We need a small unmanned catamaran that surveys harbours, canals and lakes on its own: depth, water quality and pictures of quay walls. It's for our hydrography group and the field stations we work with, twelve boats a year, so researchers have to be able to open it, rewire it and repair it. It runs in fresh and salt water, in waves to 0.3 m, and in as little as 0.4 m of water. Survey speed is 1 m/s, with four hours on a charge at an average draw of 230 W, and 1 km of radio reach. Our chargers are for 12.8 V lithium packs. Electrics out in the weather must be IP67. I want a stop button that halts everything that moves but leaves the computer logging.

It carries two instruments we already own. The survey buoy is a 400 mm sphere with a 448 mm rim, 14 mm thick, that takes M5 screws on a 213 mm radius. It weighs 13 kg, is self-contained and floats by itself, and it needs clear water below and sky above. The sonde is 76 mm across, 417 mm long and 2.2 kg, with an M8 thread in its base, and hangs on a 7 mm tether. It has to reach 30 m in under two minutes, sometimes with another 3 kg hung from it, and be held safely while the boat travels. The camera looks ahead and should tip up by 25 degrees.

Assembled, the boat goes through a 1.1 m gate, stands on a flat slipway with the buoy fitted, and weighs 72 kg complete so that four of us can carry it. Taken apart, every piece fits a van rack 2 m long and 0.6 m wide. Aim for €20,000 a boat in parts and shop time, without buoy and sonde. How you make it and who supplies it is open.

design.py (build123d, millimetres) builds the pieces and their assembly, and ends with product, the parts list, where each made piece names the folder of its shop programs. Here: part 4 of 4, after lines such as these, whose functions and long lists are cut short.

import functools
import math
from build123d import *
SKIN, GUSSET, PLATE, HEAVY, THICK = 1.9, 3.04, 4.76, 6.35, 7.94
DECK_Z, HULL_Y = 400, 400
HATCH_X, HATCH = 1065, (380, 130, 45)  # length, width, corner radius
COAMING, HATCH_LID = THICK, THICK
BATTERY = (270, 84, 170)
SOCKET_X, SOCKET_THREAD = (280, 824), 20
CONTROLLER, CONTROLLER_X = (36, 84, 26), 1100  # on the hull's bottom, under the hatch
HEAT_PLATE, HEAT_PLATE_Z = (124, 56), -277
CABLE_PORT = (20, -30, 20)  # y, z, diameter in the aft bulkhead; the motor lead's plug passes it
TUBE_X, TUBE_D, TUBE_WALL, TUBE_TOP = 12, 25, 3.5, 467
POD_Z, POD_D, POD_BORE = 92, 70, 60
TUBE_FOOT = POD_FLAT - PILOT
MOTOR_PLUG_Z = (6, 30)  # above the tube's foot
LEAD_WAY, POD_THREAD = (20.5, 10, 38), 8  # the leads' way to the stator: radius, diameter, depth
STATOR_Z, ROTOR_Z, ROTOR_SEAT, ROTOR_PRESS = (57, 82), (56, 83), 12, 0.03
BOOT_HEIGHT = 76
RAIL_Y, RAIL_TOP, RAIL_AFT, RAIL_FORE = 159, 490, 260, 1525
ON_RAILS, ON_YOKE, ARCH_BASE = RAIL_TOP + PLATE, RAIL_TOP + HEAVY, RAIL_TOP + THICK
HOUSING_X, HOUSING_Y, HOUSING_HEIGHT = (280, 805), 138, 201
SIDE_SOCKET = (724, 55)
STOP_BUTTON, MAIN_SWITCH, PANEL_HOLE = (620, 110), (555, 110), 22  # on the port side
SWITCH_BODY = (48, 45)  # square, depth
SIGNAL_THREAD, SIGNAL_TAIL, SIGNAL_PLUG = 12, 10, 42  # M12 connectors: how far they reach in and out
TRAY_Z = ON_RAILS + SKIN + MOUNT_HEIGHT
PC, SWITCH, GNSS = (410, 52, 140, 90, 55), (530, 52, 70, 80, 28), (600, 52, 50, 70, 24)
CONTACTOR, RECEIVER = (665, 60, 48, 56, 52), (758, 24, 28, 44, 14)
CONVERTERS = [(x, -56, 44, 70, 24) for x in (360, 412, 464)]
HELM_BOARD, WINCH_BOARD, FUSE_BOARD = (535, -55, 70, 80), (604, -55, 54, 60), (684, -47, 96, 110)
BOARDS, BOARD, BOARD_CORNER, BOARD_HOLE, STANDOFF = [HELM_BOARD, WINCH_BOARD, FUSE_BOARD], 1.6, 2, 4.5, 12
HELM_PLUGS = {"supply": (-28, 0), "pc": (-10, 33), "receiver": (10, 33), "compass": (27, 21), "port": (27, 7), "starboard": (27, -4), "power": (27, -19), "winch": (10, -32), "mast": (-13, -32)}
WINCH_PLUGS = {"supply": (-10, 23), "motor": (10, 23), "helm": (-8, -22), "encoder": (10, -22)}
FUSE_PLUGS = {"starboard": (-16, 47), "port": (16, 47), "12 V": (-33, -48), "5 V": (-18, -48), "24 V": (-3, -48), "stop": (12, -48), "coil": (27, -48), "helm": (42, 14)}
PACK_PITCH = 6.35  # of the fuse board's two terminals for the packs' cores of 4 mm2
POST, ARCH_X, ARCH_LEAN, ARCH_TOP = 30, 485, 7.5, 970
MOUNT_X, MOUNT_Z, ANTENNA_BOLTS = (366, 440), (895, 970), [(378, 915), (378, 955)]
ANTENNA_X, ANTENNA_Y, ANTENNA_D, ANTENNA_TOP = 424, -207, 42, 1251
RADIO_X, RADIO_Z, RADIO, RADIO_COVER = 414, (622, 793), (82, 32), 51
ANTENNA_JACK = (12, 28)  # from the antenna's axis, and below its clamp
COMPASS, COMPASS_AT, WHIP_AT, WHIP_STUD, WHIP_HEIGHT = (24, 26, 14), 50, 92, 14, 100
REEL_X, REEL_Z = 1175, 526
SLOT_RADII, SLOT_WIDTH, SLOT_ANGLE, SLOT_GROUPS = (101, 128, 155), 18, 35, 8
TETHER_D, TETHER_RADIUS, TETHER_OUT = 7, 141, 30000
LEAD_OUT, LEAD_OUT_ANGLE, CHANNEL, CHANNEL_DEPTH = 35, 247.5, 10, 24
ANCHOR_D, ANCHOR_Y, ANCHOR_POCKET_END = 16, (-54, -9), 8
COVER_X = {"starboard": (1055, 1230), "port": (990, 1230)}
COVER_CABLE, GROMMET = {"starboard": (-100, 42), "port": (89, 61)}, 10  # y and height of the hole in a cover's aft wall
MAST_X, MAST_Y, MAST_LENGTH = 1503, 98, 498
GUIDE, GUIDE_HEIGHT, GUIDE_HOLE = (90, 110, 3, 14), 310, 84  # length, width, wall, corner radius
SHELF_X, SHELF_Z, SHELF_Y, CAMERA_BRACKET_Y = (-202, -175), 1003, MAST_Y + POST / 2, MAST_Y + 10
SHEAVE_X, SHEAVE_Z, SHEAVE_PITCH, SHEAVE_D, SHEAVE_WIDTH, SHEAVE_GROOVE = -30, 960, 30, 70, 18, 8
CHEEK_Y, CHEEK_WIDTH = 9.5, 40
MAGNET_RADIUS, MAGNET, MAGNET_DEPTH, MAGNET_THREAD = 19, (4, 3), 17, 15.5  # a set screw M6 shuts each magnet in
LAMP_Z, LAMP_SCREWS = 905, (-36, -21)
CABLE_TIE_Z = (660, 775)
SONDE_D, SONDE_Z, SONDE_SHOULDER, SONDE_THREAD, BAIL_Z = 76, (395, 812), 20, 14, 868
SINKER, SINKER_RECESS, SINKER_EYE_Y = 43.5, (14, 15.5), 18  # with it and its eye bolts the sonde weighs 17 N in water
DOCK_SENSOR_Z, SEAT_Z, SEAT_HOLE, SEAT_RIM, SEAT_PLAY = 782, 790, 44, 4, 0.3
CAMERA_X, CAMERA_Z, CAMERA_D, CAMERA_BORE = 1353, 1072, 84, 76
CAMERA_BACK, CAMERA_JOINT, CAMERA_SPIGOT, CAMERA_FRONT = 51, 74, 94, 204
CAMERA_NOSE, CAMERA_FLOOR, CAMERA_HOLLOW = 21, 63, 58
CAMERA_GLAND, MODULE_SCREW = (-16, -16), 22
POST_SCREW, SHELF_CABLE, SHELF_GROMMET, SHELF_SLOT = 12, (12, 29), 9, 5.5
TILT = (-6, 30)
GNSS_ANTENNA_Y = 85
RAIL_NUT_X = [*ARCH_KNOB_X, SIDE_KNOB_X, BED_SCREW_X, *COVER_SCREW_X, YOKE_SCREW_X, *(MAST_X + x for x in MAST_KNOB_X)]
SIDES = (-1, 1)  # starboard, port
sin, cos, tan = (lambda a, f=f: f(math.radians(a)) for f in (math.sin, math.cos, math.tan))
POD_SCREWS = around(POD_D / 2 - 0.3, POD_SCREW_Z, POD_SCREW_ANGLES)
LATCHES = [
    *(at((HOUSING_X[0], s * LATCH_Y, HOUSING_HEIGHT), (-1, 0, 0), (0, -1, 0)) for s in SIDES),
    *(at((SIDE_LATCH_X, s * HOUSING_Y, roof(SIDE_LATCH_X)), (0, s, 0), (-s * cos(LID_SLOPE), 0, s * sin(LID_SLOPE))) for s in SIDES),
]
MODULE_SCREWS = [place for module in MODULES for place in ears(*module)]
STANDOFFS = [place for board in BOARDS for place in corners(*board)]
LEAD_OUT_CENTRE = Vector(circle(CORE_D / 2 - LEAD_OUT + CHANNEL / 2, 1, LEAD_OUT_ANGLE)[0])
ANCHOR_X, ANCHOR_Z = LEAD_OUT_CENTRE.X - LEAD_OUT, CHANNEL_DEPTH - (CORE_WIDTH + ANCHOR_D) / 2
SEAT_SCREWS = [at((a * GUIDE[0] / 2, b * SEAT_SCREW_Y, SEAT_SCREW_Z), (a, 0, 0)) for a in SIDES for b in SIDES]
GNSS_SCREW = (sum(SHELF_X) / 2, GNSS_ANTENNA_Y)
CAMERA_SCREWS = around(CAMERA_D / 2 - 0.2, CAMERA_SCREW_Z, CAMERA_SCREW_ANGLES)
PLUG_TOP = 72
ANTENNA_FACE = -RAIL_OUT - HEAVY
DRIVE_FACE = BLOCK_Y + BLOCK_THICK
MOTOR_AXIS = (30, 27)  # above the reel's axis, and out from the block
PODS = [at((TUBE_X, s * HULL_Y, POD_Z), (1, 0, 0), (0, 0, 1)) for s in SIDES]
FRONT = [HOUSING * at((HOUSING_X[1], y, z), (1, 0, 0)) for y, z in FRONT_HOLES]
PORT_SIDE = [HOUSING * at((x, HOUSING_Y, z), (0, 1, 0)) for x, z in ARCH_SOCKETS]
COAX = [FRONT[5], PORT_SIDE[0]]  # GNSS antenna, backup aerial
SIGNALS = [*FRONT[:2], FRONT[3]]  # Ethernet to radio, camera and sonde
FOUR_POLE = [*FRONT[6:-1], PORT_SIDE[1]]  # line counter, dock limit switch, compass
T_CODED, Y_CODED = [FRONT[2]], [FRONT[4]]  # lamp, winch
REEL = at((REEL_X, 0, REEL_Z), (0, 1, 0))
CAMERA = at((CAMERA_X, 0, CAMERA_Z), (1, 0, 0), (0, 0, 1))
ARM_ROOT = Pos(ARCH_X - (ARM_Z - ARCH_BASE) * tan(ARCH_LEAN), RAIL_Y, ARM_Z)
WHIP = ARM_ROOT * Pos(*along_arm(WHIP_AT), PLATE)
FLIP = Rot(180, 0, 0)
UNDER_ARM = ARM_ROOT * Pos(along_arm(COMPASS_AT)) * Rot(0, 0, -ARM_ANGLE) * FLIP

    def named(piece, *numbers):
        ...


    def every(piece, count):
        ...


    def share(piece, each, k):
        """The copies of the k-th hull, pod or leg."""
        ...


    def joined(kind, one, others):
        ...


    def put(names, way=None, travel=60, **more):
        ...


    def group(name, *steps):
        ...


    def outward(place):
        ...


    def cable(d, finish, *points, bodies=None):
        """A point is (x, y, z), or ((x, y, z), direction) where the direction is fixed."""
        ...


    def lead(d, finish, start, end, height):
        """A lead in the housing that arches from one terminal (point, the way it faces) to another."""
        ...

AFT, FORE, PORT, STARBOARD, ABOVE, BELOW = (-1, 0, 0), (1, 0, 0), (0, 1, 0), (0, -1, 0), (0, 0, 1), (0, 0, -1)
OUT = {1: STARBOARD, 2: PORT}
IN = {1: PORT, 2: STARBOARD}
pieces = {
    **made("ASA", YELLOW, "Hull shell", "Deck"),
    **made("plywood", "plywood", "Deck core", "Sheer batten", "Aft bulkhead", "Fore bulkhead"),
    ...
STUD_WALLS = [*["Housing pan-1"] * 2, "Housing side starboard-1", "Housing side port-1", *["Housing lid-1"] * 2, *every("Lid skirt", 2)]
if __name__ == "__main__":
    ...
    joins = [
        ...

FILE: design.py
        ["Lid seal-1", "Housing lid-1", "glue"],
        *(join for k, wall in enumerate(STUD_WALLS, 1) for join in joined("press", wall, share("Latch stud", 2, k))),
        *joined("press", "Tray-1", every("Standoff", len(STANDOFFS))),
        ["Antenna mount-1", "Arch post-1", "weld"],
        ["Compass arm-1", "Arch post-2", "weld"],
        ["Bed stiffener-1", "Winch bed-1", "weld"],
        *joined("press", "Bed stiffener-1", every("Stiffener cap", 2)),
        ["Slip ring cover end-1", "Slip ring cover-1", "weld"],
        ["Gearmotor cover end-1", "Gearmotor cover-1", "weld"],
        ["Tether coil-1", "Reel core-1", "linked"],
        ["Shaft bush-1", "Reel shaft-1", "glue"],
        ["Sonde guide-1", "Mast base-1", "weld"],
        *joined("crimp", "Mast post-1", every("Lamp rivet nut", 2)),
        ["Camera window-1", "Camera housing-1", "glue"],
    ]

    def hull_steps(k):
        return [
            group(f"deck {k}", put(f"Deck-{k}"), put(f"Deck core-{k}", BELOW), put(share("Sheer batten", 2, k), BELOW),
                  put([f"Stern backing plate-{k}", *share("Foot backing plate", 2, k)], BELOW), put(share("Core sleeve", 6, k), BELOW),
                  put(share("Socket O-ring", 2, k), ABOVE), put(share("Socket", 2, k) + share("Plug", 2, k), ABOVE), put(share("Socket nut", 2, k), BELOW),
                  put([f"Aft bulkhead-{k}", f"Fore bulkhead-{k}"], BELOW), put(f"Buoyancy block-{2 * k - 1}", AFT), put(f"Buoyancy block-{2 * k}", FORE),
                  put(f"Hatch coaming-{k}", ABOVE), put(share("Hatch insert", 2, k), ABOVE)),
            group(f"hull {k}", put(f"Hull shell-{k}"), put(f"Heat bed-{k}", in_place="poured"), put(f"Heat plate-{k}", ABOVE, 300),
                  *(put(f"{name}-{k}", in_place="poured") for name in ("Hull seam", "Aft bulkhead bed", "Fore bulkhead bed")), put(f"@deck {k}", ABOVE, 280),
                  put(f"Bow guard-{k}", FORE), put(f"Keel shoe-{k}", BELOW), put(f"Motor controller-{k}", ABOVE, 300), put(share("Controller screw", 2, k), ABOVE, 300)),
        ]

    def leg_steps(k):
        side = (k + 1) // 2
        return [group(f"leg {k}", put(f"Leg shin-{k}"), put(f"Leg arm-{k}", IN[side]), put(f"Leg foot-{k}", BELOW), put(f"Eye boss-{k}", ABOVE), put(f"Eye bolt-{k}", ABOVE)),
                put(f"@leg {k}", OUT[side], 110), put(f"Lock pin-{k}", AFT, 80), put(f"Leg screw-{k}", BELOW, 25)]

    def outboard_steps(k):
        aft_bearing, fore_bearing = ([f"Pod bearing inner ring-{n}", f"Pod bearing outer ring-{n}"] for n in (2 * k - 1, 2 * k))
        return [
            group(f"rotor {k}", put(f"Propeller shaft-{k}"), put(f"Motor rotor-{k}", FORE), put(fore_bearing, FORE), put(aft_bearing, AFT, 90)),
            group(f"can {k}", put(f"Motor can-{k}"), put(f"Motor stator-{k}", AFT, 80), put(f"Wave washer-{k}", AFT, 90)),
            group(f"bracket {k}", put(f"Motor bracket-{k}"), put(share("Bracket gusset", 2, k), BELOW)),
            group(f"tube {k}", put(f"Motor tube-{k}"), put(f"Tube flange-{k}", BELOW), put(f"Motor plug-{k}", BELOW), put(f"Cable boot-{k}", ABOVE)),
            group(f"outboard {k}", put(f"Pod body-{k}"), put(f"Skeg-{k}", BELOW), put(f"Pod O-ring-{k}", FORE), put(f"@rotor {k}", FORE, 150),
                  *(put(seal, AFT, 70) for seal in share("Shaft seal", 2, k)), put(f"@can {k}", FORE, 100),
                  *(put(screw, outward(PODS[k - 1] * place), 20) for screw, place in zip(share("Pod screw", 3, k), POD_SCREWS)),
                  put(f"Drive pin-{k}", ABOVE, 40), put(f"Propeller-{k}", AFT), put(f"Propeller washer-{k}", AFT), put(f"Propeller nut-{k}", AFT),
                  put(f"Flange O-ring-{k}", ABOVE), put(f"@tube {k}", ABOVE), put(share("Flange screw", 4, k), ABOVE, 20), put(f"@bracket {k}", FORE), put(share("U-bolt", 2, k), AFT), put(share("U-bolt nut", 4, k), FORE, 20)),
            put(f"@outboard {k}", AFT, 200), put(share("Stern knob", 2, k), ABOVE),
        ]

    def battery_steps(k):
        return [group(f"battery {k}", put(f"Hatch lid-{k}"), put(f"Hatch handle-{k}", ABOVE), put(share("Handle washer", 2, k), BELOW), put(share("Handle screw", 2, k), BELOW), put(f"Hatch gasket-{k}", BELOW), put(share("Gasket spacer", 8, k), BELOW),
                      put(f"Battery-{k}", BELOW), put(share("Battery washer", 6, k), ABOVE, 10), put(share("Battery screw", 6, k), ABOVE, 24)),
                put(f"@battery {k}", ABOVE, 220), put(share("Hatch screw", 2, k), ABOVE, 20)]

    def block_steps(k):
        return group(f"block {k}", put(f"Bearing block-{k}"), put([f"Reel bearing inner ring-{k}", f"Reel bearing outer ring-{k}"], IN[k]))

    def stud_steps(first):
        return [put(share("Latch stud", 2, k), outward(latch * FLIP), 12) for k, latch in enumerate(LATCHES, first)]

    def arch_steps(k):
        fittings = {
            1: [put("Antenna mount-1", STARBOARD)],
            2: [put("Compass arm-1", PORT), put("Compass-1", BELOW), put(every("Compass screw", 2), BELOW, 20), put("Backup aerial-1", ABOVE, 20), put("Aerial nut-1", BELOW, 20)],
        }
        return group(f"arch post {k}", put(f"Arch foot-{k}"), put(f"Arch post-{k}", ABOVE), put(f"Arch gusset-{k}", AFT), put(f"Arch cap-{k}", ABOVE), *fittings[k])

    def connector_steps(kind, places):
        return [put([f"{kind} socket-{k}", f"{kind} plug-{k}"], outward(place)) for k, place in enumerate(places, 1)]

    order = [
        group("frame", put("Rear beam-1"), put("Rail-1", FORE), put(every("Cross member", 3), PORT), put("Rail-2", PORT), *(put(share(piece, 2, k), OUT[k]) for k in (1, 2) for piece in ("Spigot pad", "Leg spigot")),
              put(every("Frame rivet nut", 2 * len(RAIL_NUT_X) + 2), ABOVE), put(every("Leg rivet nut", 4), BELOW), *(put(f"Tube cap-{k}", OUT[k]) for k in (1, 2)), put(named("Tube cap", 3, 4), FORE)),
        put("@frame"),
        *(step for k in range(1, 5) for step in leg_steps(k)),
        *(step for k in (1, 2) for step in (*hull_steps(k), put(f"@hull {k}", OUT[k], 250), put(share("Foot knob", 4, k), ABOVE, 25))),
        *(block_steps(k) for k in (1, 2)),
        group("winch bed", put("Winch bed-1"), put("Bed stiffener-1", ABOVE), *(put(f"Stiffener cap-{k}", OUT[k]) for k in (1, 2))),
        group("winch", put("Reel shaft-1"), put("Reel key-1", FORE), put("Shaft bush-1", AFT), put("Reel core-1", PORT, 100), *(put(f"Reel flange-{k}", OUT[k]) for k in (1, 2)),
              put(every("Tie bolt", SLOT_GROUPS), STARBOARD, 80), put(every("Tie nut", SLOT_GROUPS), PORT),
              put("Tether plug-1", STARBOARD), put("Plug strap-1", STARBOARD), put(every("Strap screw", 2), STARBOARD), put("Tether coil-1", in_place="wound"),
              *(step for k in (1, 2) for step in (put(f"Reel spacer-{k}", OUT[k]), put(f"@block {k}", OUT[k]))), put("@winch bed", BELOW, 200), put(every("Block screw", 4), BELOW),
              put(["Slip ring stator-1", "Slip ring rotor-1"], STARBOARD), put(every("Slip ring screw", 4), STARBOARD), put(["Winch gearmotor-1", "Gearmotor output-1"], PORT), put(every("Gearmotor screw", 4), PORT)),
        put("@winch", ABOVE, 200), put(named("Bed screw", 1, 2), ABOVE),
        *(step for k, name in ((1, "Slip ring cover"), (2, "Gearmotor cover")) for step in (
            group(name.lower(), put(f"{name}-1"), put(f"{name} end-1", OUT[k]), put(f"Grommet-{k}", AFT)), put(f"@{name.lower()}", ABOVE, 140), put(named("Bed screw", 2 * k + 1, 2 * k + 2), ABOVE))),
        put("Buoy yoke-1", ABOVE, 300), put(every("Yoke screw", 2), ABOVE),
        put("Funnel-1", BELOW, 160), put(every("Funnel screw", 4), ABOVE, 25),
        *(put(named(piece, k, k + 2), path=[[0, 0, -50], [0, 120 * s, 0]]) for piece in ("Funnel washer", "Funnel nut") for k, s in enumerate(SIDES, 1)),
        group("camera housing", put("Camera housing-1"), put("Camera window-1", AFT, 140)),
        group("camera", put("Camera back-1"), put("Camera O-ring-1", FORE), put("Camera gland-1", AFT, 15), put("Camera module-1", FORE), put(every("Camera module screw", 2), FORE, 10), put("@camera housing", FORE, 140),
              *(put(screw, outward(CAMERA * place), 20) for screw, place in zip(every("Camera screw", 3), CAMERA_SCREWS)), put("Test port screw-1", STARBOARD, 20)),
        group("sheave", put("Sheave-1"), put(every("Sheave magnet", 2), STARBOARD), put(every("Magnet screw", 2), STARBOARD)),
        group("mast head", put("Mast head-1"), put(every("Sheave cheek", 2), BELOW)),
        group("mast", put("Mast base-1"), put("Sonde guide-1", ABOVE), put(every("Mast post", 2), ABOVE), put(every("Mast gusset", 2), AFT), put("@mast head", ABOVE, 80),
              put(every("Camera bracket", 2), AFT), put("Camera shelf-1", ABOVE), put("@sheave", AFT, 70), put("Sheave pin-1", PORT, 50), put("Sheave washer-1", STARBOARD, 20), put("Sheave nut-1", STARBOARD, 20),
              put("Dock seat-1", path=[[0, 0, 30], [120, 0, 0]]), *(put(screw, outward(place), 20) for screw, place in zip(every("Seat screw", 4), SEAT_SCREWS)),
              put("Line counter sensor-1", PORT, 20), put("Line counter nut-1", PORT, 30), put("Dock limit switch-1", FORE), put("Dock switch nut-1", FORE), put(every("Lamp rivet nut", 2), FORE), put("Lamp-1", FORE), put(every("Lamp screw", 2), FORE, 12),
              put(["Camera post-1", "GNSS antenna-1", "Shelf grommet-1"], ABOVE), put(every("Shelf screw", 3), BELOW, 20), put(every("Cable tie", 2 * len(CABLE_TIE_Z)), in_place="tied"),
              put(["Post lock plate-1", "Camera lock plate-1"], STARBOARD, 20), put("@camera", STARBOARD, 90), put("Tilt screw-1", STARBOARD, 35), put("Tilt knob-1", PORT, 30)),
        put("@mast", ABOVE, 100), put(every("Mast knob", 4), ABOVE, 25), put("Sonde-1", BELOW, 520), put("Sinker-1", BELOW), put("Sinker screw-1", BELOW), put(every("Load eye", 2), BELOW),
        put(["Buoy top-1", "Buoy bottom-1", "Buoy aerial-1"], ABOVE, 400), put(every("Buoy screw", 4), ABOVE, 25),
        group("tray", put("Tray-1"), put(every("Standoff", len(STANDOFFS)), BELOW),
              put([f"{name}-1" for name in ("Onboard PC", "Ethernet switch", "GNSS receiver", "Contactor", "Backup receiver", "Converter 12 V", "Converter 5 V", "Converter 24 V", "Helm board", "Winch board", "Fuse board")], ABOVE),
              put(every("Module screw", len(MODULE_SCREWS)) + every("Board screw", len(STANDOFFS)), ABOVE)),
        group("housing", put("Housing pan-1"), put("Housing side starboard-1", STARBOARD), put("Housing side port-1", PORT), put(every("Housing tab", 4), BELOW), *stud_steps(1),
              put(every("Rubber mount", 4), ABOVE, 220), put(every("Sealing washer", 4), BELOW), put(every("Mount screw", 4), BELOW), put("@tray", ABOVE, 220), put(every("Tray screw", 4), ABOVE, 220),
              *(step for k in (1, 2) for step in (put(f"Socket O-ring-{k + 4}", OUT[k]), put([f"Socket-{k + 4}", f"Plug-{k + 4}"], OUT[k]), put(f"Socket nut-{k + 4}", IN[k], 22))),
              *connector_steps("Signal", SIGNALS), *connector_steps("Four-pole", FOUR_POLE), *connector_steps("T-coded", T_CODED), *connector_steps("Y-coded", Y_CODED),
              *connector_steps("Coax", COAX), put("Vent plug-1", FORE),
              put(every("Gland nut", len(FRONT)), AFT, 10), put(named("Gland nut", len(FRONT) + 1, len(FRONT) + 2), STARBOARD, 10),
              put("Emergency stop button-1", PORT), put("Panel nut-1", STARBOARD, 45), put("Main switch-1", STARBOARD, 30), put("Panel nut-2", PORT, 25), put("Switch handle-1", PORT, 20)),
        put("@housing", ABOVE, 150), put(every("Housing knob", 4), ABOVE, 25),
        group("lid", put("Housing lid-1"), *(put(f"Lid skirt-{k}", OUT[k]) for k in (1, 2)), *stud_steps(5), put("Lid seal-1", BELOW)),
        put("@lid", ABOVE),
        *(step for k, latch in enumerate(LATCHES, 1) for step in (put([f"Latch-{k}", f"Latch keeper-{k}"], outward(latch), 20), put(share("Latch nut", 2, k) + share("Latch nut", 2, k + 4), outward(latch), 20))),
        *(step for k in (1, 2) for step in (arch_steps(k), put(f"@arch post {k}", OUT[k], 80), put(share("Arch knob", 2, k), ABOVE, 25))),
        put("Crossbar-1", ABOVE), put(every("Crossbar knob", 2), ABOVE),
        put(["Antenna clamp-1", "Antenna-1", "Radio-1"], STARBOARD), put(every("Antenna screw", 2), STARBOARD),
        *(step for k in (1, 2) for step in (*outboard_steps(k), *battery_steps(k))),
    ]

    # Supply rails
    #   12.8 V, 30 A a side: each battery, through its own fuse, deck socket and hull cable (3 x 4 mm2 and a signal pair) to its own pole of the main switch.
    #   12.8 V switched, 24 A peak a side: from there its own pole of the contactor, hull cable, motor controller, aft deck socket, motor cable (3 x 2.5 mm2), motor plug, outboard.
    #   Each controller holds its motor to the rated torque, and allows the peak for two seconds. All leads behind the 30 A fuses are 4 mm2; in the housing they are single cores.
    #   12.8 V shared, 11 A peak: each pole of the main switch, a 20 A fuse and an ideal diode on the fuse board, so that neither pack feeds the other;
    #   from there the converters for 12 V (7.5 A fuse, 0.75 mm2), 5 V (3 A, 0.5 mm2) and 24 V (15 A, 1.5 mm2), and the contactor's coil (2 A).
    #   12 V, 5 A: PC and lamp, which is lit while the boat is on.  5 V, 5 A: helm board, and through it compass, backup receiver, dock limit switch and line counter; GNSS receiver by the PC's USB.
    #   24 V, 5 A: Ethernet switch (PoE to radio, camera and sonde), and through the contactor's third pole the winch board and gearmotor (3.3 A peak, on two pins a pole).
    #   The coil lies between the stop button and a transistor that the helm board drives. Either drops the contactor: both outboards and the winch stop, the worm holds the sonde, and the PC runs on.
    #   The helm board reads the stop loop, drops the contactor on a stop, an order from shore or its watchdog, and closes it again only on a new order. It reads both packs' voltages, and the PC warns and turns home.
    #   It sends each motor controller its throttle through the hull cable, steers the winch board, and reads the gearmotor's encoder, whose cores share the motor's cable.
    #   The leads of batteries and motor controllers have loops, so that these lift clear of the hatch before they are unplugged. The aft socket unscrews from its bonded nut and draws its lead out.
    #   Every cable outside the housing ends in a plug there, so that mast, winch and arch come off with their cables.
    #   No M12 plug fits a socket of another supply: Ethernet with 24 V has 8 poles, the winch is Y-coded, the lamp T-coded, and the 5 V sensors have 4 poles, with 5 V on pin 1 and ground on pin 3.
    #   Both sockets for the mast's sensors carry the line counter on pin 2 and the dock limit switch on pin 4, so either plug works in either.
    GREY, BLUE, RED, DARK = "#aab2b8 plastic", "#2456a8 plastic", "red plastic", "black rubber"
    tray_top = TRAY_Z + PLATE
    top_of = lambda m, y=0: ((m[0] + m[2] / 2 - 8, m[1] + y, tray_top + m[4] + 6), ABOVE)
    on_board = lambda b, plugs: {name: ((b[0] + x, b[1] + y, TRAY_Z + STANDOFF + BOARD + 6), ABOVE) for name, (x, y) in plugs.items()}
    helm, winch, fuses = on_board(HELM_BOARD, HELM_PLUGS), on_board(WINCH_BOARD, WINCH_PLUGS), on_board(FUSE_BOARD, FUSE_PLUGS)
    side_socket = lambda s, x, z=0: ((SIDE_SOCKET[0] + x, s * (HOUSING_Y - 22), ON_RAILS + SIDE_SOCKET[1] + z), (0, -s, 0))
    stop_button = ((STOP_BUTTON[0], HOUSING_Y - 42, ON_RAILS + STOP_BUTTON[1]), STARBOARD)
    pole = lambda s, z, x=0: ((MAIN_SWITCH[0] + 12 * s + x, HOUSING_Y - SKIN - SWITCH_BODY[1], ON_RAILS + MAIN_SWITCH[1] + z), STARBOARD)
    screw_terminal = lambda s, x: (Vector(fuses["port" if s > 0 else "starboard"][0]) + (x, 0, 0), ABOVE)
    tail = lambda place: ((place * Pos(0, 0, -SIGNAL_TAIL)).position, outward(place * FLIP))
    plugged = lambda place: ((place * Pos(0, 0, SIGNAL_PLUG)).position, outward(place))
    to_front = lambda d, finish, start, k, height: lead(d, finish, start, tail(FRONT[k]), height)
    on_reel = lambda x, y, way: ((REEL * Pos(x, y, ANCHOR_Z)).position, (way[0], 0, -way[1]))
    lead_out = lambda a: on_reel(LEAD_OUT_CENTRE.X + LEAD_OUT * cos(a), LEAD_OUT_CENTRE.Y + LEAD_OUT * sin(a), (-sin(a), cos(a)))
    down_arch = lambda start, out, socket: [(start.position, BELOW), (ARM_ROOT.position.X + out + 4, RAIL_Y + out + 16, 770), (ARM_ROOT.position.X + out, RAIL_Y + out + 20, 700), (socket.position.X + 25, 222, 652), (plugged(socket)[0], STARBOARD)]
    CORE = 4.5  # a single core of 4 mm2
    sheave = Vector(MAST_X + SHEAVE_X, 0, SHEAVE_Z)
    span = sheave - Vector(REEL_X, 0, REEL_Z)
    climb = math.degrees(math.atan2(span.Z, span.X) - math.asin((TETHER_RADIUS - SHEAVE_PITCH) / span.length))
    rising, off = (cos(climb), 0, sin(climb)), Vector(-sin(climb), 0, cos(climb))
    post_side = MAST_Y + POST / 2 + 4
    up_port_post = lambda k: [*((x, y + 4.5 * k, z) for x, y, z in ((960, 185, 512), (1240, 185, 510), (1400, 188, 528))), (1470 + 5 * k, 154, 538), *(((MAST_X + 5 * k, post_side, z), ABOVE) for z in (590, 785))]

    def hull_cables(s):
        y, (aft, middle), socket = s * HULL_Y, SOCKET_X, DECK_Z - 22
        terminal, port, plug = DECK_Z + HEAT_PLATE_Z + PLATE + CONTROLLER[2] + 6, DECK_Z + CABLE_PORT[1], [POD_Z + TUBE_FOOT + z for z in MOTOR_PLUG_Z]
        controller = lambda x: (CONTROLLER_X + x, y + CONTROLLER[0] / 2 - 8, terminal)
        return [
            cable(9, GREY, ((aft, y, DECK_Z + PLUG_TOP), ABOVE), (245, y, 561), ((135, y, 595), AFT), (50, y, 583), ((TUBE_X, y, TUBE_TOP + BOOT_HEIGHT), BELOW), ((TUBE_X, y, plug[1]), BELOW)),
            *(cable(2.6, finish, ((TUBE_X + up, y + dy, plug[0]), BELOW), ((TUBE_X + 12, y + dy, POD_Z + LEAD_WAY[0] + up), FORE), ((TUBE_X + STATOR_Z[0] - 7, y + dy, POD_Z + LEAD_WAY[0] + up), FORE)) for finish, dy, up in ((RED, -1.5, -0.8), (DARK, 1.5, -0.8), (BLUE, 0, 1.8))),
            cable(9, DARK, (controller(-18), ABOVE), ((1040, y + 18, terminal + 40), AFT), ((860, y + 40, terminal + 20), AFT), (720, y - 30, terminal + 60), ((620, y + CABLE_PORT[0], port), AFT), ((480, y + CABLE_PORT[0], port), AFT), ((aft + 32, y + 4, socket - 32), AFT), ((aft, y, socket), ABOVE)),
            cable(10, RED, ((middle - 5, y, socket), BELOW), (790, y - 25, terminal + 110), ((880, y - 35, terminal + 30), FORE), ((1060, y - 25, terminal + 55), FORE), (controller(18), BELOW)),
            cable(10, RED, ((HATCH_X - BATTERY[0] / 2 - 12, y, DECK_Z + COAMING - 40), AFT), ((middle + 62, y, socket - 45), BELOW), ((middle + 36, y, socket - 150), AFT), ((middle + 5, y, socket - 60), ABOVE), ((middle + 5, y, socket), ABOVE)),
            cable(13, GREY, ((SIDE_SOCKET[0], s * (HOUSING_Y + PLUG_TOP), ON_RAILS + SIDE_SOCKET[1]), (0, s, 0)), (742, s * 275, 543), (790, s * 355, 535), ((middle, y, DECK_Z + PLUG_TOP), BELOW)),
            lead(CORE, RED, side_socket(s, -5), pole(s, 12), 620),
            lead(CORE, RED, pole(s, -12, 3), top_of(CONTACTOR, 17 * s), 606),
            lead(CORE, RED, top_of(CONTACTOR, 11 * s), side_socket(s, 5), 600),
            lead(CORE, RED, pole(s, -12, -3), screw_terminal(s, PACK_PITCH / 2), 590),
            lead(CORE, DARK, side_socket(s, 0, -5), screw_terminal(s, -PACK_PITCH / 2), 566),
            lead(2.5, GREY, helm["port" if s > 0 else "starboard"], side_socket(s, 0, 5), 584),
        ]

    cables = [
        *hull_cables(-1),
        *hull_cables(1),
        lead(4, RED, fuses["stop"], stop_button, 616),
        lead(4, RED, fuses["coil"], top_of(CONTACTOR), 612),
        lead(4, GREY, fuses["helm"], helm["power"], 572),
        *(lead(d, RED, fuses[name], top_of(unit, -16), height) for d, name, unit, height in zip((5.5, 5, 7), ("12 V", "5 V", "24 V"), CONVERTERS, (604, 596, 586))),
        lead(5, RED, top_of(CONVERTERS[0], 16), top_of(PC, -24), 616),
        lead(4, RED, top_of(CONVERTERS[1], 16), helm["supply"], 582),
        lead(5, RED, top_of(CONVERTERS[2], 16), top_of(SWITCH, -22), 586),
        lead(5, RED, top_of(CONVERTERS[2], 4), top_of(CONTACTOR, 5), 628),
        lead(5, RED, top_of(CONTACTOR, -5), winch["supply"], 606),
        lead(4, BLUE, top_of(PC, 20), top_of(SWITCH, 22), 608),
        lead(3, DARK, top_of(PC, 6), top_of(GNSS, 12), 632),
        lead(3, DARK, top_of(PC, -10), helm["pc"], 612),
        lead(2.5, GREY, helm["receiver"], top_of(RECEIVER, -10), 592),
        lead(2.5, GREY, helm["winch"], winch["helm"], 560),
        lead(3, GREY, helm["compass"], tail(PORT_SIDE[1]), 630),
        lead(3, DARK, top_of(RECEIVER, 10), tail(PORT_SIDE[0]), 645),
        *(to_front(*run) for run in ((5, BLUE, top_of(SWITCH, -12), 0, 602), (5, BLUE, top_of(SWITCH, 0), 1, 606), (5, GREY, top_of(CONVERTERS[0]), 2, 612), (5, GREY, top_of(SWITCH, 12), 3, 612), (5, DARK, winch["motor"], 4, 592),
                                     (2.5, GREY, winch["encoder"], 4, 584), (4, DARK, top_of(GNSS, -12), 5, 612), (3.5, DARK, helm["mast"], 6, 578), (3.5, DARK, helm["mast"], 7, 596))),
        cable(4, DARK, *down_arch(UNDER_ARM * Pos(COMPASS[0] / 2 - 8, 0, COMPASS[2] + 6), 24, PORT_SIDE[1])),
        cable(4, DARK, *down_arch(WHIP * Pos(0, 0, -WHIP_STUD), 40, PORT_SIDE[0])),
        cable(6, BLUE, plugged(FRONT[0]), (876, -135, 562), (880, -183, 520), (840, -183, 476), (690, -183, 470), (590, -184, 496), (480, -192, 540), ((RADIO_X - 4, ANTENNA_FACE - 25, RADIO_Z[0]), ABOVE)),
        cable(5, BLUE, plugged(FRONT[1]), (890, -115, 555), (925, -183, 528), (1000, -183, 468), (1170, -183, 455), (1225, -183, 490), (1270, -180, 522), (1400, -182, 526), (1470, -150, 535), ((MAST_X, -post_side, 590), ABOVE), ((MAST_X, -post_side, 785), ABOVE),
              (1455, -post_side - 2, 860), (1340, -post_side - 2, 920), (1300, -70, 965), (1325, 10, 976), ((CAMERA_X + SHELF_CABLE[0], SHELF_CABLE[1], SHELF_Z), ABOVE), ((CAMERA_X + CAMERA_BACK - 16, -CAMERA_GLAND[1], CAMERA_Z + CAMERA_GLAND[0]), FORE), ((CAMERA_X + CAMERA_FLOOR + 10, -CAMERA_GLAND[1], CAMERA_Z + CAMERA_GLAND[0]), FORE), ((CAMERA_X + CAMERA_FLOOR + 36, 16, CAMERA_Z - 13), FORE), bodies=["boat"] * 16 + ["camera"] * 3),
        cable(5, GREY, plugged(FRONT[2]), (898, -100, 560), (936, -189, 526), (990, -189, 452), (1060, -189, 462), (1180, -189, 464), (1220, -189, 500), (1268, -186, 530), (1400, -188, 532), (1480, -153, 540), ((MAST_X + 8, -post_side, 595), ABOVE), ((MAST_X + 8, -post_side, 850), ABOVE), ((MAST_X + POST / 2 + 12, -MAST_Y - 8, LAMP_Z), (0.4, 1, 0.6))),
        cable(5, GREY, plugged(FRONT[3]), (930, -50, 552), ((COVER_X["starboard"][0] - 15, COVER_CABLE["starboard"][0], ON_RAILS + COVER_CABLE["starboard"][1]), FORE), ((REEL_X - 15, COVER_CABLE["starboard"][0], ON_RAILS + COVER_CABLE["starboard"][1]), FORE)),
        cable(5, DARK, plugged(FRONT[4]), ((COVER_X["port"][0] - 15, COVER_CABLE["port"][0], REEL_Z + MOTOR_AXIS[0]), FORE), ((REEL_X - 162, COVER_CABLE["port"][0], REEL_Z + MOTOR_AXIS[0]), FORE)),
        cable(4, DARK, plugged(FRONT[5]), (895, 135, 558), *up_port_post(-1), (MAST_X - 30, post_side, 870), (1345, post_side + 14, 970), ((MAST_X + GNSS_SCREW[0], SHELF_Y + 4, SHELF_Z + 12), STARBOARD), ((MAST_X + GNSS_SCREW[0], GNSS_ANTENNA_Y + 21, SHELF_Z + 12), STARBOARD)),
        cable(3.5, DARK, plugged(FRONT[6]), (893, 110, 550), *up_port_post(0), (MAST_X - 20, post_side - 2, 818), (MAST_X - 36, 85, 850), (MAST_X - 34, 66, 925), ((sheave.X, CHEEK_Y + 30.5, SHEAVE_Z + MAGNET_RADIUS), STARBOARD)),
        cable(3.5, DARK, plugged(FRONT[7]), (888, 145, 544), *up_port_post(1), (MAST_X + 40, MAST_Y + 12, 820), (MAST_X + 104, 35, DOCK_SENSOR_Z + 10), ((MAST_X + GUIDE[0] / 2 - GUIDE[2] + 35, 0, DOCK_SENSOR_Z), AFT)),
        *(cable(3, DARK, ((RADIO_X + s * 22, ANTENNA_FACE - 25, RADIO_Z[1] + 16), ABOVE), (RADIO_X + s * 26, ANTENNA_FACE - 27, 836), ((ANTENNA_X + s * ANTENNA_JACK[0], ANTENNA_Y, MOUNT_Z[0] - ANTENNA_JACK[1]), ABOVE)) for s in SIDES),
        cable(3, DARK, ((REEL_X, 22 - DRIVE_FACE, REEL_Z), PORT), ((REEL_X + 3, -10, REEL_Z), PORT), ((REEL_X - 7, -0.5, REEL_Z), AFT), ((REEL_X + ANCHOR_X + 12, 0, REEL_Z), AFT), on_reel(ANCHOR_X, ANCHOR_Y[1], (0, -1)), bodies=["reel"] * 5),  # the slip ring's eight loose cores
        cable(TETHER_D, "#f0a818 plastic", on_reel(ANCHOR_X, ANCHOR_Y[0], (0, -1)), lead_out(200), lead_out(225), lead_out(LEAD_OUT_ANGLE), bodies=["reel"] * 4),
        cable(TETHER_D, "#f0a818 plastic", (Vector(REEL_X, 0, REEL_Z) + off * TETHER_RADIUS, rising), (sheave + off * SHEAVE_PITCH, rising), (sheave + Vector(0, 0, SHEAVE_PITCH), FORE), ((MAST_X, 0, SHEAVE_Z), BELOW), ((MAST_X, 0, BAIL_Z), BELOW), bodies=["boat"] * 4 + ["sonde"]),
    ]

    PAY_OUT = math.radians(TETHER_RADIUS)
    SONDE = ["Sonde-1", "Sinker-1", "Sinker screw-1", *every("Load eye", 2)]
    PROPELLERS = {1: "starboard propeller", 2: "port propeller"}
    product = {
        "name": "Catarob ATS autonomous survey catamaran boat",
        "yearly": 12,
        "balances": True,
        "pieces": pieces,
        "bodies": {
            "boat": [],
            **{name: [*(f"{piece}-{k}" for piece in ("Propeller shaft", "Motor rotor", "Drive pin", "Propeller", "Propeller washer", "Propeller nut")), *share("Pod bearing inner ring", 2, k)] for k, name in PROPELLERS.items()},
            "reel": ["Reel shaft-1", "Reel key-1", "Shaft bush-1", "Reel core-1", "Tether plug-1", "Plug strap-1", *every("Strap screw", 2), "Tether coil-1", "Gearmotor output-1", "Slip ring rotor-1", *every("Reel flange", 2), *every("Reel spacer", 2), *every("Reel bearing inner ring", 2), *every("Tie bolt", SLOT_GROUPS), *every("Tie nut", SLOT_GROUPS)],
            "sheave": ["Sheave-1", *every("Sheave magnet", 2), *every("Magnet screw", 2)],
            "sonde": SONDE,
            "camera": ["Camera back-1", "Camera housing-1", "Camera O-ring-1", "Camera window-1", "Camera module-1", "Camera gland-1", "Test port screw-1", "Camera lock plate-1", "Tilt screw-1", "Tilt knob-1", *every("Camera screw", 3), *every("Camera module screw", 2)],
        },
        "joins": joins,
        "joints": [
            *({"name": name, "type": "hinge", "on": "boat", "moves": name, "at": list(PODS[k - 1].position), "axis": FORE} for k, name in PROPELLERS.items()),
            {"name": "reel", "type": "hinge", "on": "boat", "moves": "reel", "at": [REEL_X, 0, REEL_Z], "axis": PORT, "range": [0, int(TETHER_OUT / PAY_OUT)]},
            {"name": "sheave", "type": "hinge", "on": "boat", "moves": "sheave", "at": list(sheave), "axis": PORT},
            {"name": "tether", "type": "cord", "on": "boat", "moves": "sonde", "at": [MAST_X, 0, SHEAVE_Z], "axis": BELOW, "range": [0, TETHER_OUT]},
            {"name": "camera tilt", "type": "hinge", "on": "boat", "moves": "camera", "at": [CAMERA_X, 0, CAMERA_Z], "axis": STARBOARD, "range": TILT, "holds_by": ["Post lock plate-1", "Camera lock plate-1"]},
        ],
        "stops": [
            {"joint": "camera tilt", "at": TILT[0], "between": ["Camera housing-1", "Mast head-1"]},
            {"joint": "camera tilt", "at": TILT[1], "between": ["Camera back-1", "Camera post-1"]},
            {"joint": "tether", "at": 0, "between": ["Sonde-1", "Dock seat-1"]},
        ],
        "couples": [
            {"follows": "tether", "drive": "reel", "ratio": PAY_OUT, "drum": "Tether coil-1"},  # the ratio is the full drum's; its radius falls to 100 as it pays out, and 30 m take 40 turns
        ],
        "drives": [
            *({"joint": name, "by": [f"Motor stator-{k}", f"Motor rotor-{k}"], "rated": 0.5, "peak": 1.2, "speed": 12000} for k, name in PROPELLERS.items()),
            {"joint": "reel", "by": ["Winch gearmotor-1", "Gearmotor output-1"], "rated": 10, "peak": 16, "speed": 150, "brake": True},  # the self-locking worm is the only brake
        ],
        "tools": [{"on": "Sinker-1", "at": [MAST_X, 0, SONDE_Z[0] - SINKER], "payload_kg": 3}],
        "carries": [{"on": every("Rail", 2), "newtons": 150}],
        "digs": SONDE,
        "cables": cables,
        "order": order,
        "show": [
            {"move": {"starboard propeller": 1440, "port propeller": 1440}, "seconds": 1.5, "steady": True},
            {"move": {"starboard propeller": 720, "port propeller": 2160, "camera tilt": 25}, "seconds": 1},
            {"move": {"reel": 150, "sheave": 150 * TETHER_RADIUS / SHEAVE_PITCH, "camera tilt": -5}, "seconds": 1.8},
            {"move": {"reel": 0, "sheave": 0, "camera tilt": 0, "starboard propeller": 2160, "port propeller": 3600}, "seconds": 1.8},
        ],
        # IP67 holds for the PC's case and for the electrics out in the weather: outboards, winch drive, slip ring, sensors, sockets. The sponge seals of hatches and housing keep out waves and rain
        "spec": {"grams": 72000, "size": [None, 2 * HULL_Y + 200, None], "volts": 12.8, "watts": 230, "run_hours": 4, "ip": 67, "use": "boat, outdoor, wet"},
    }
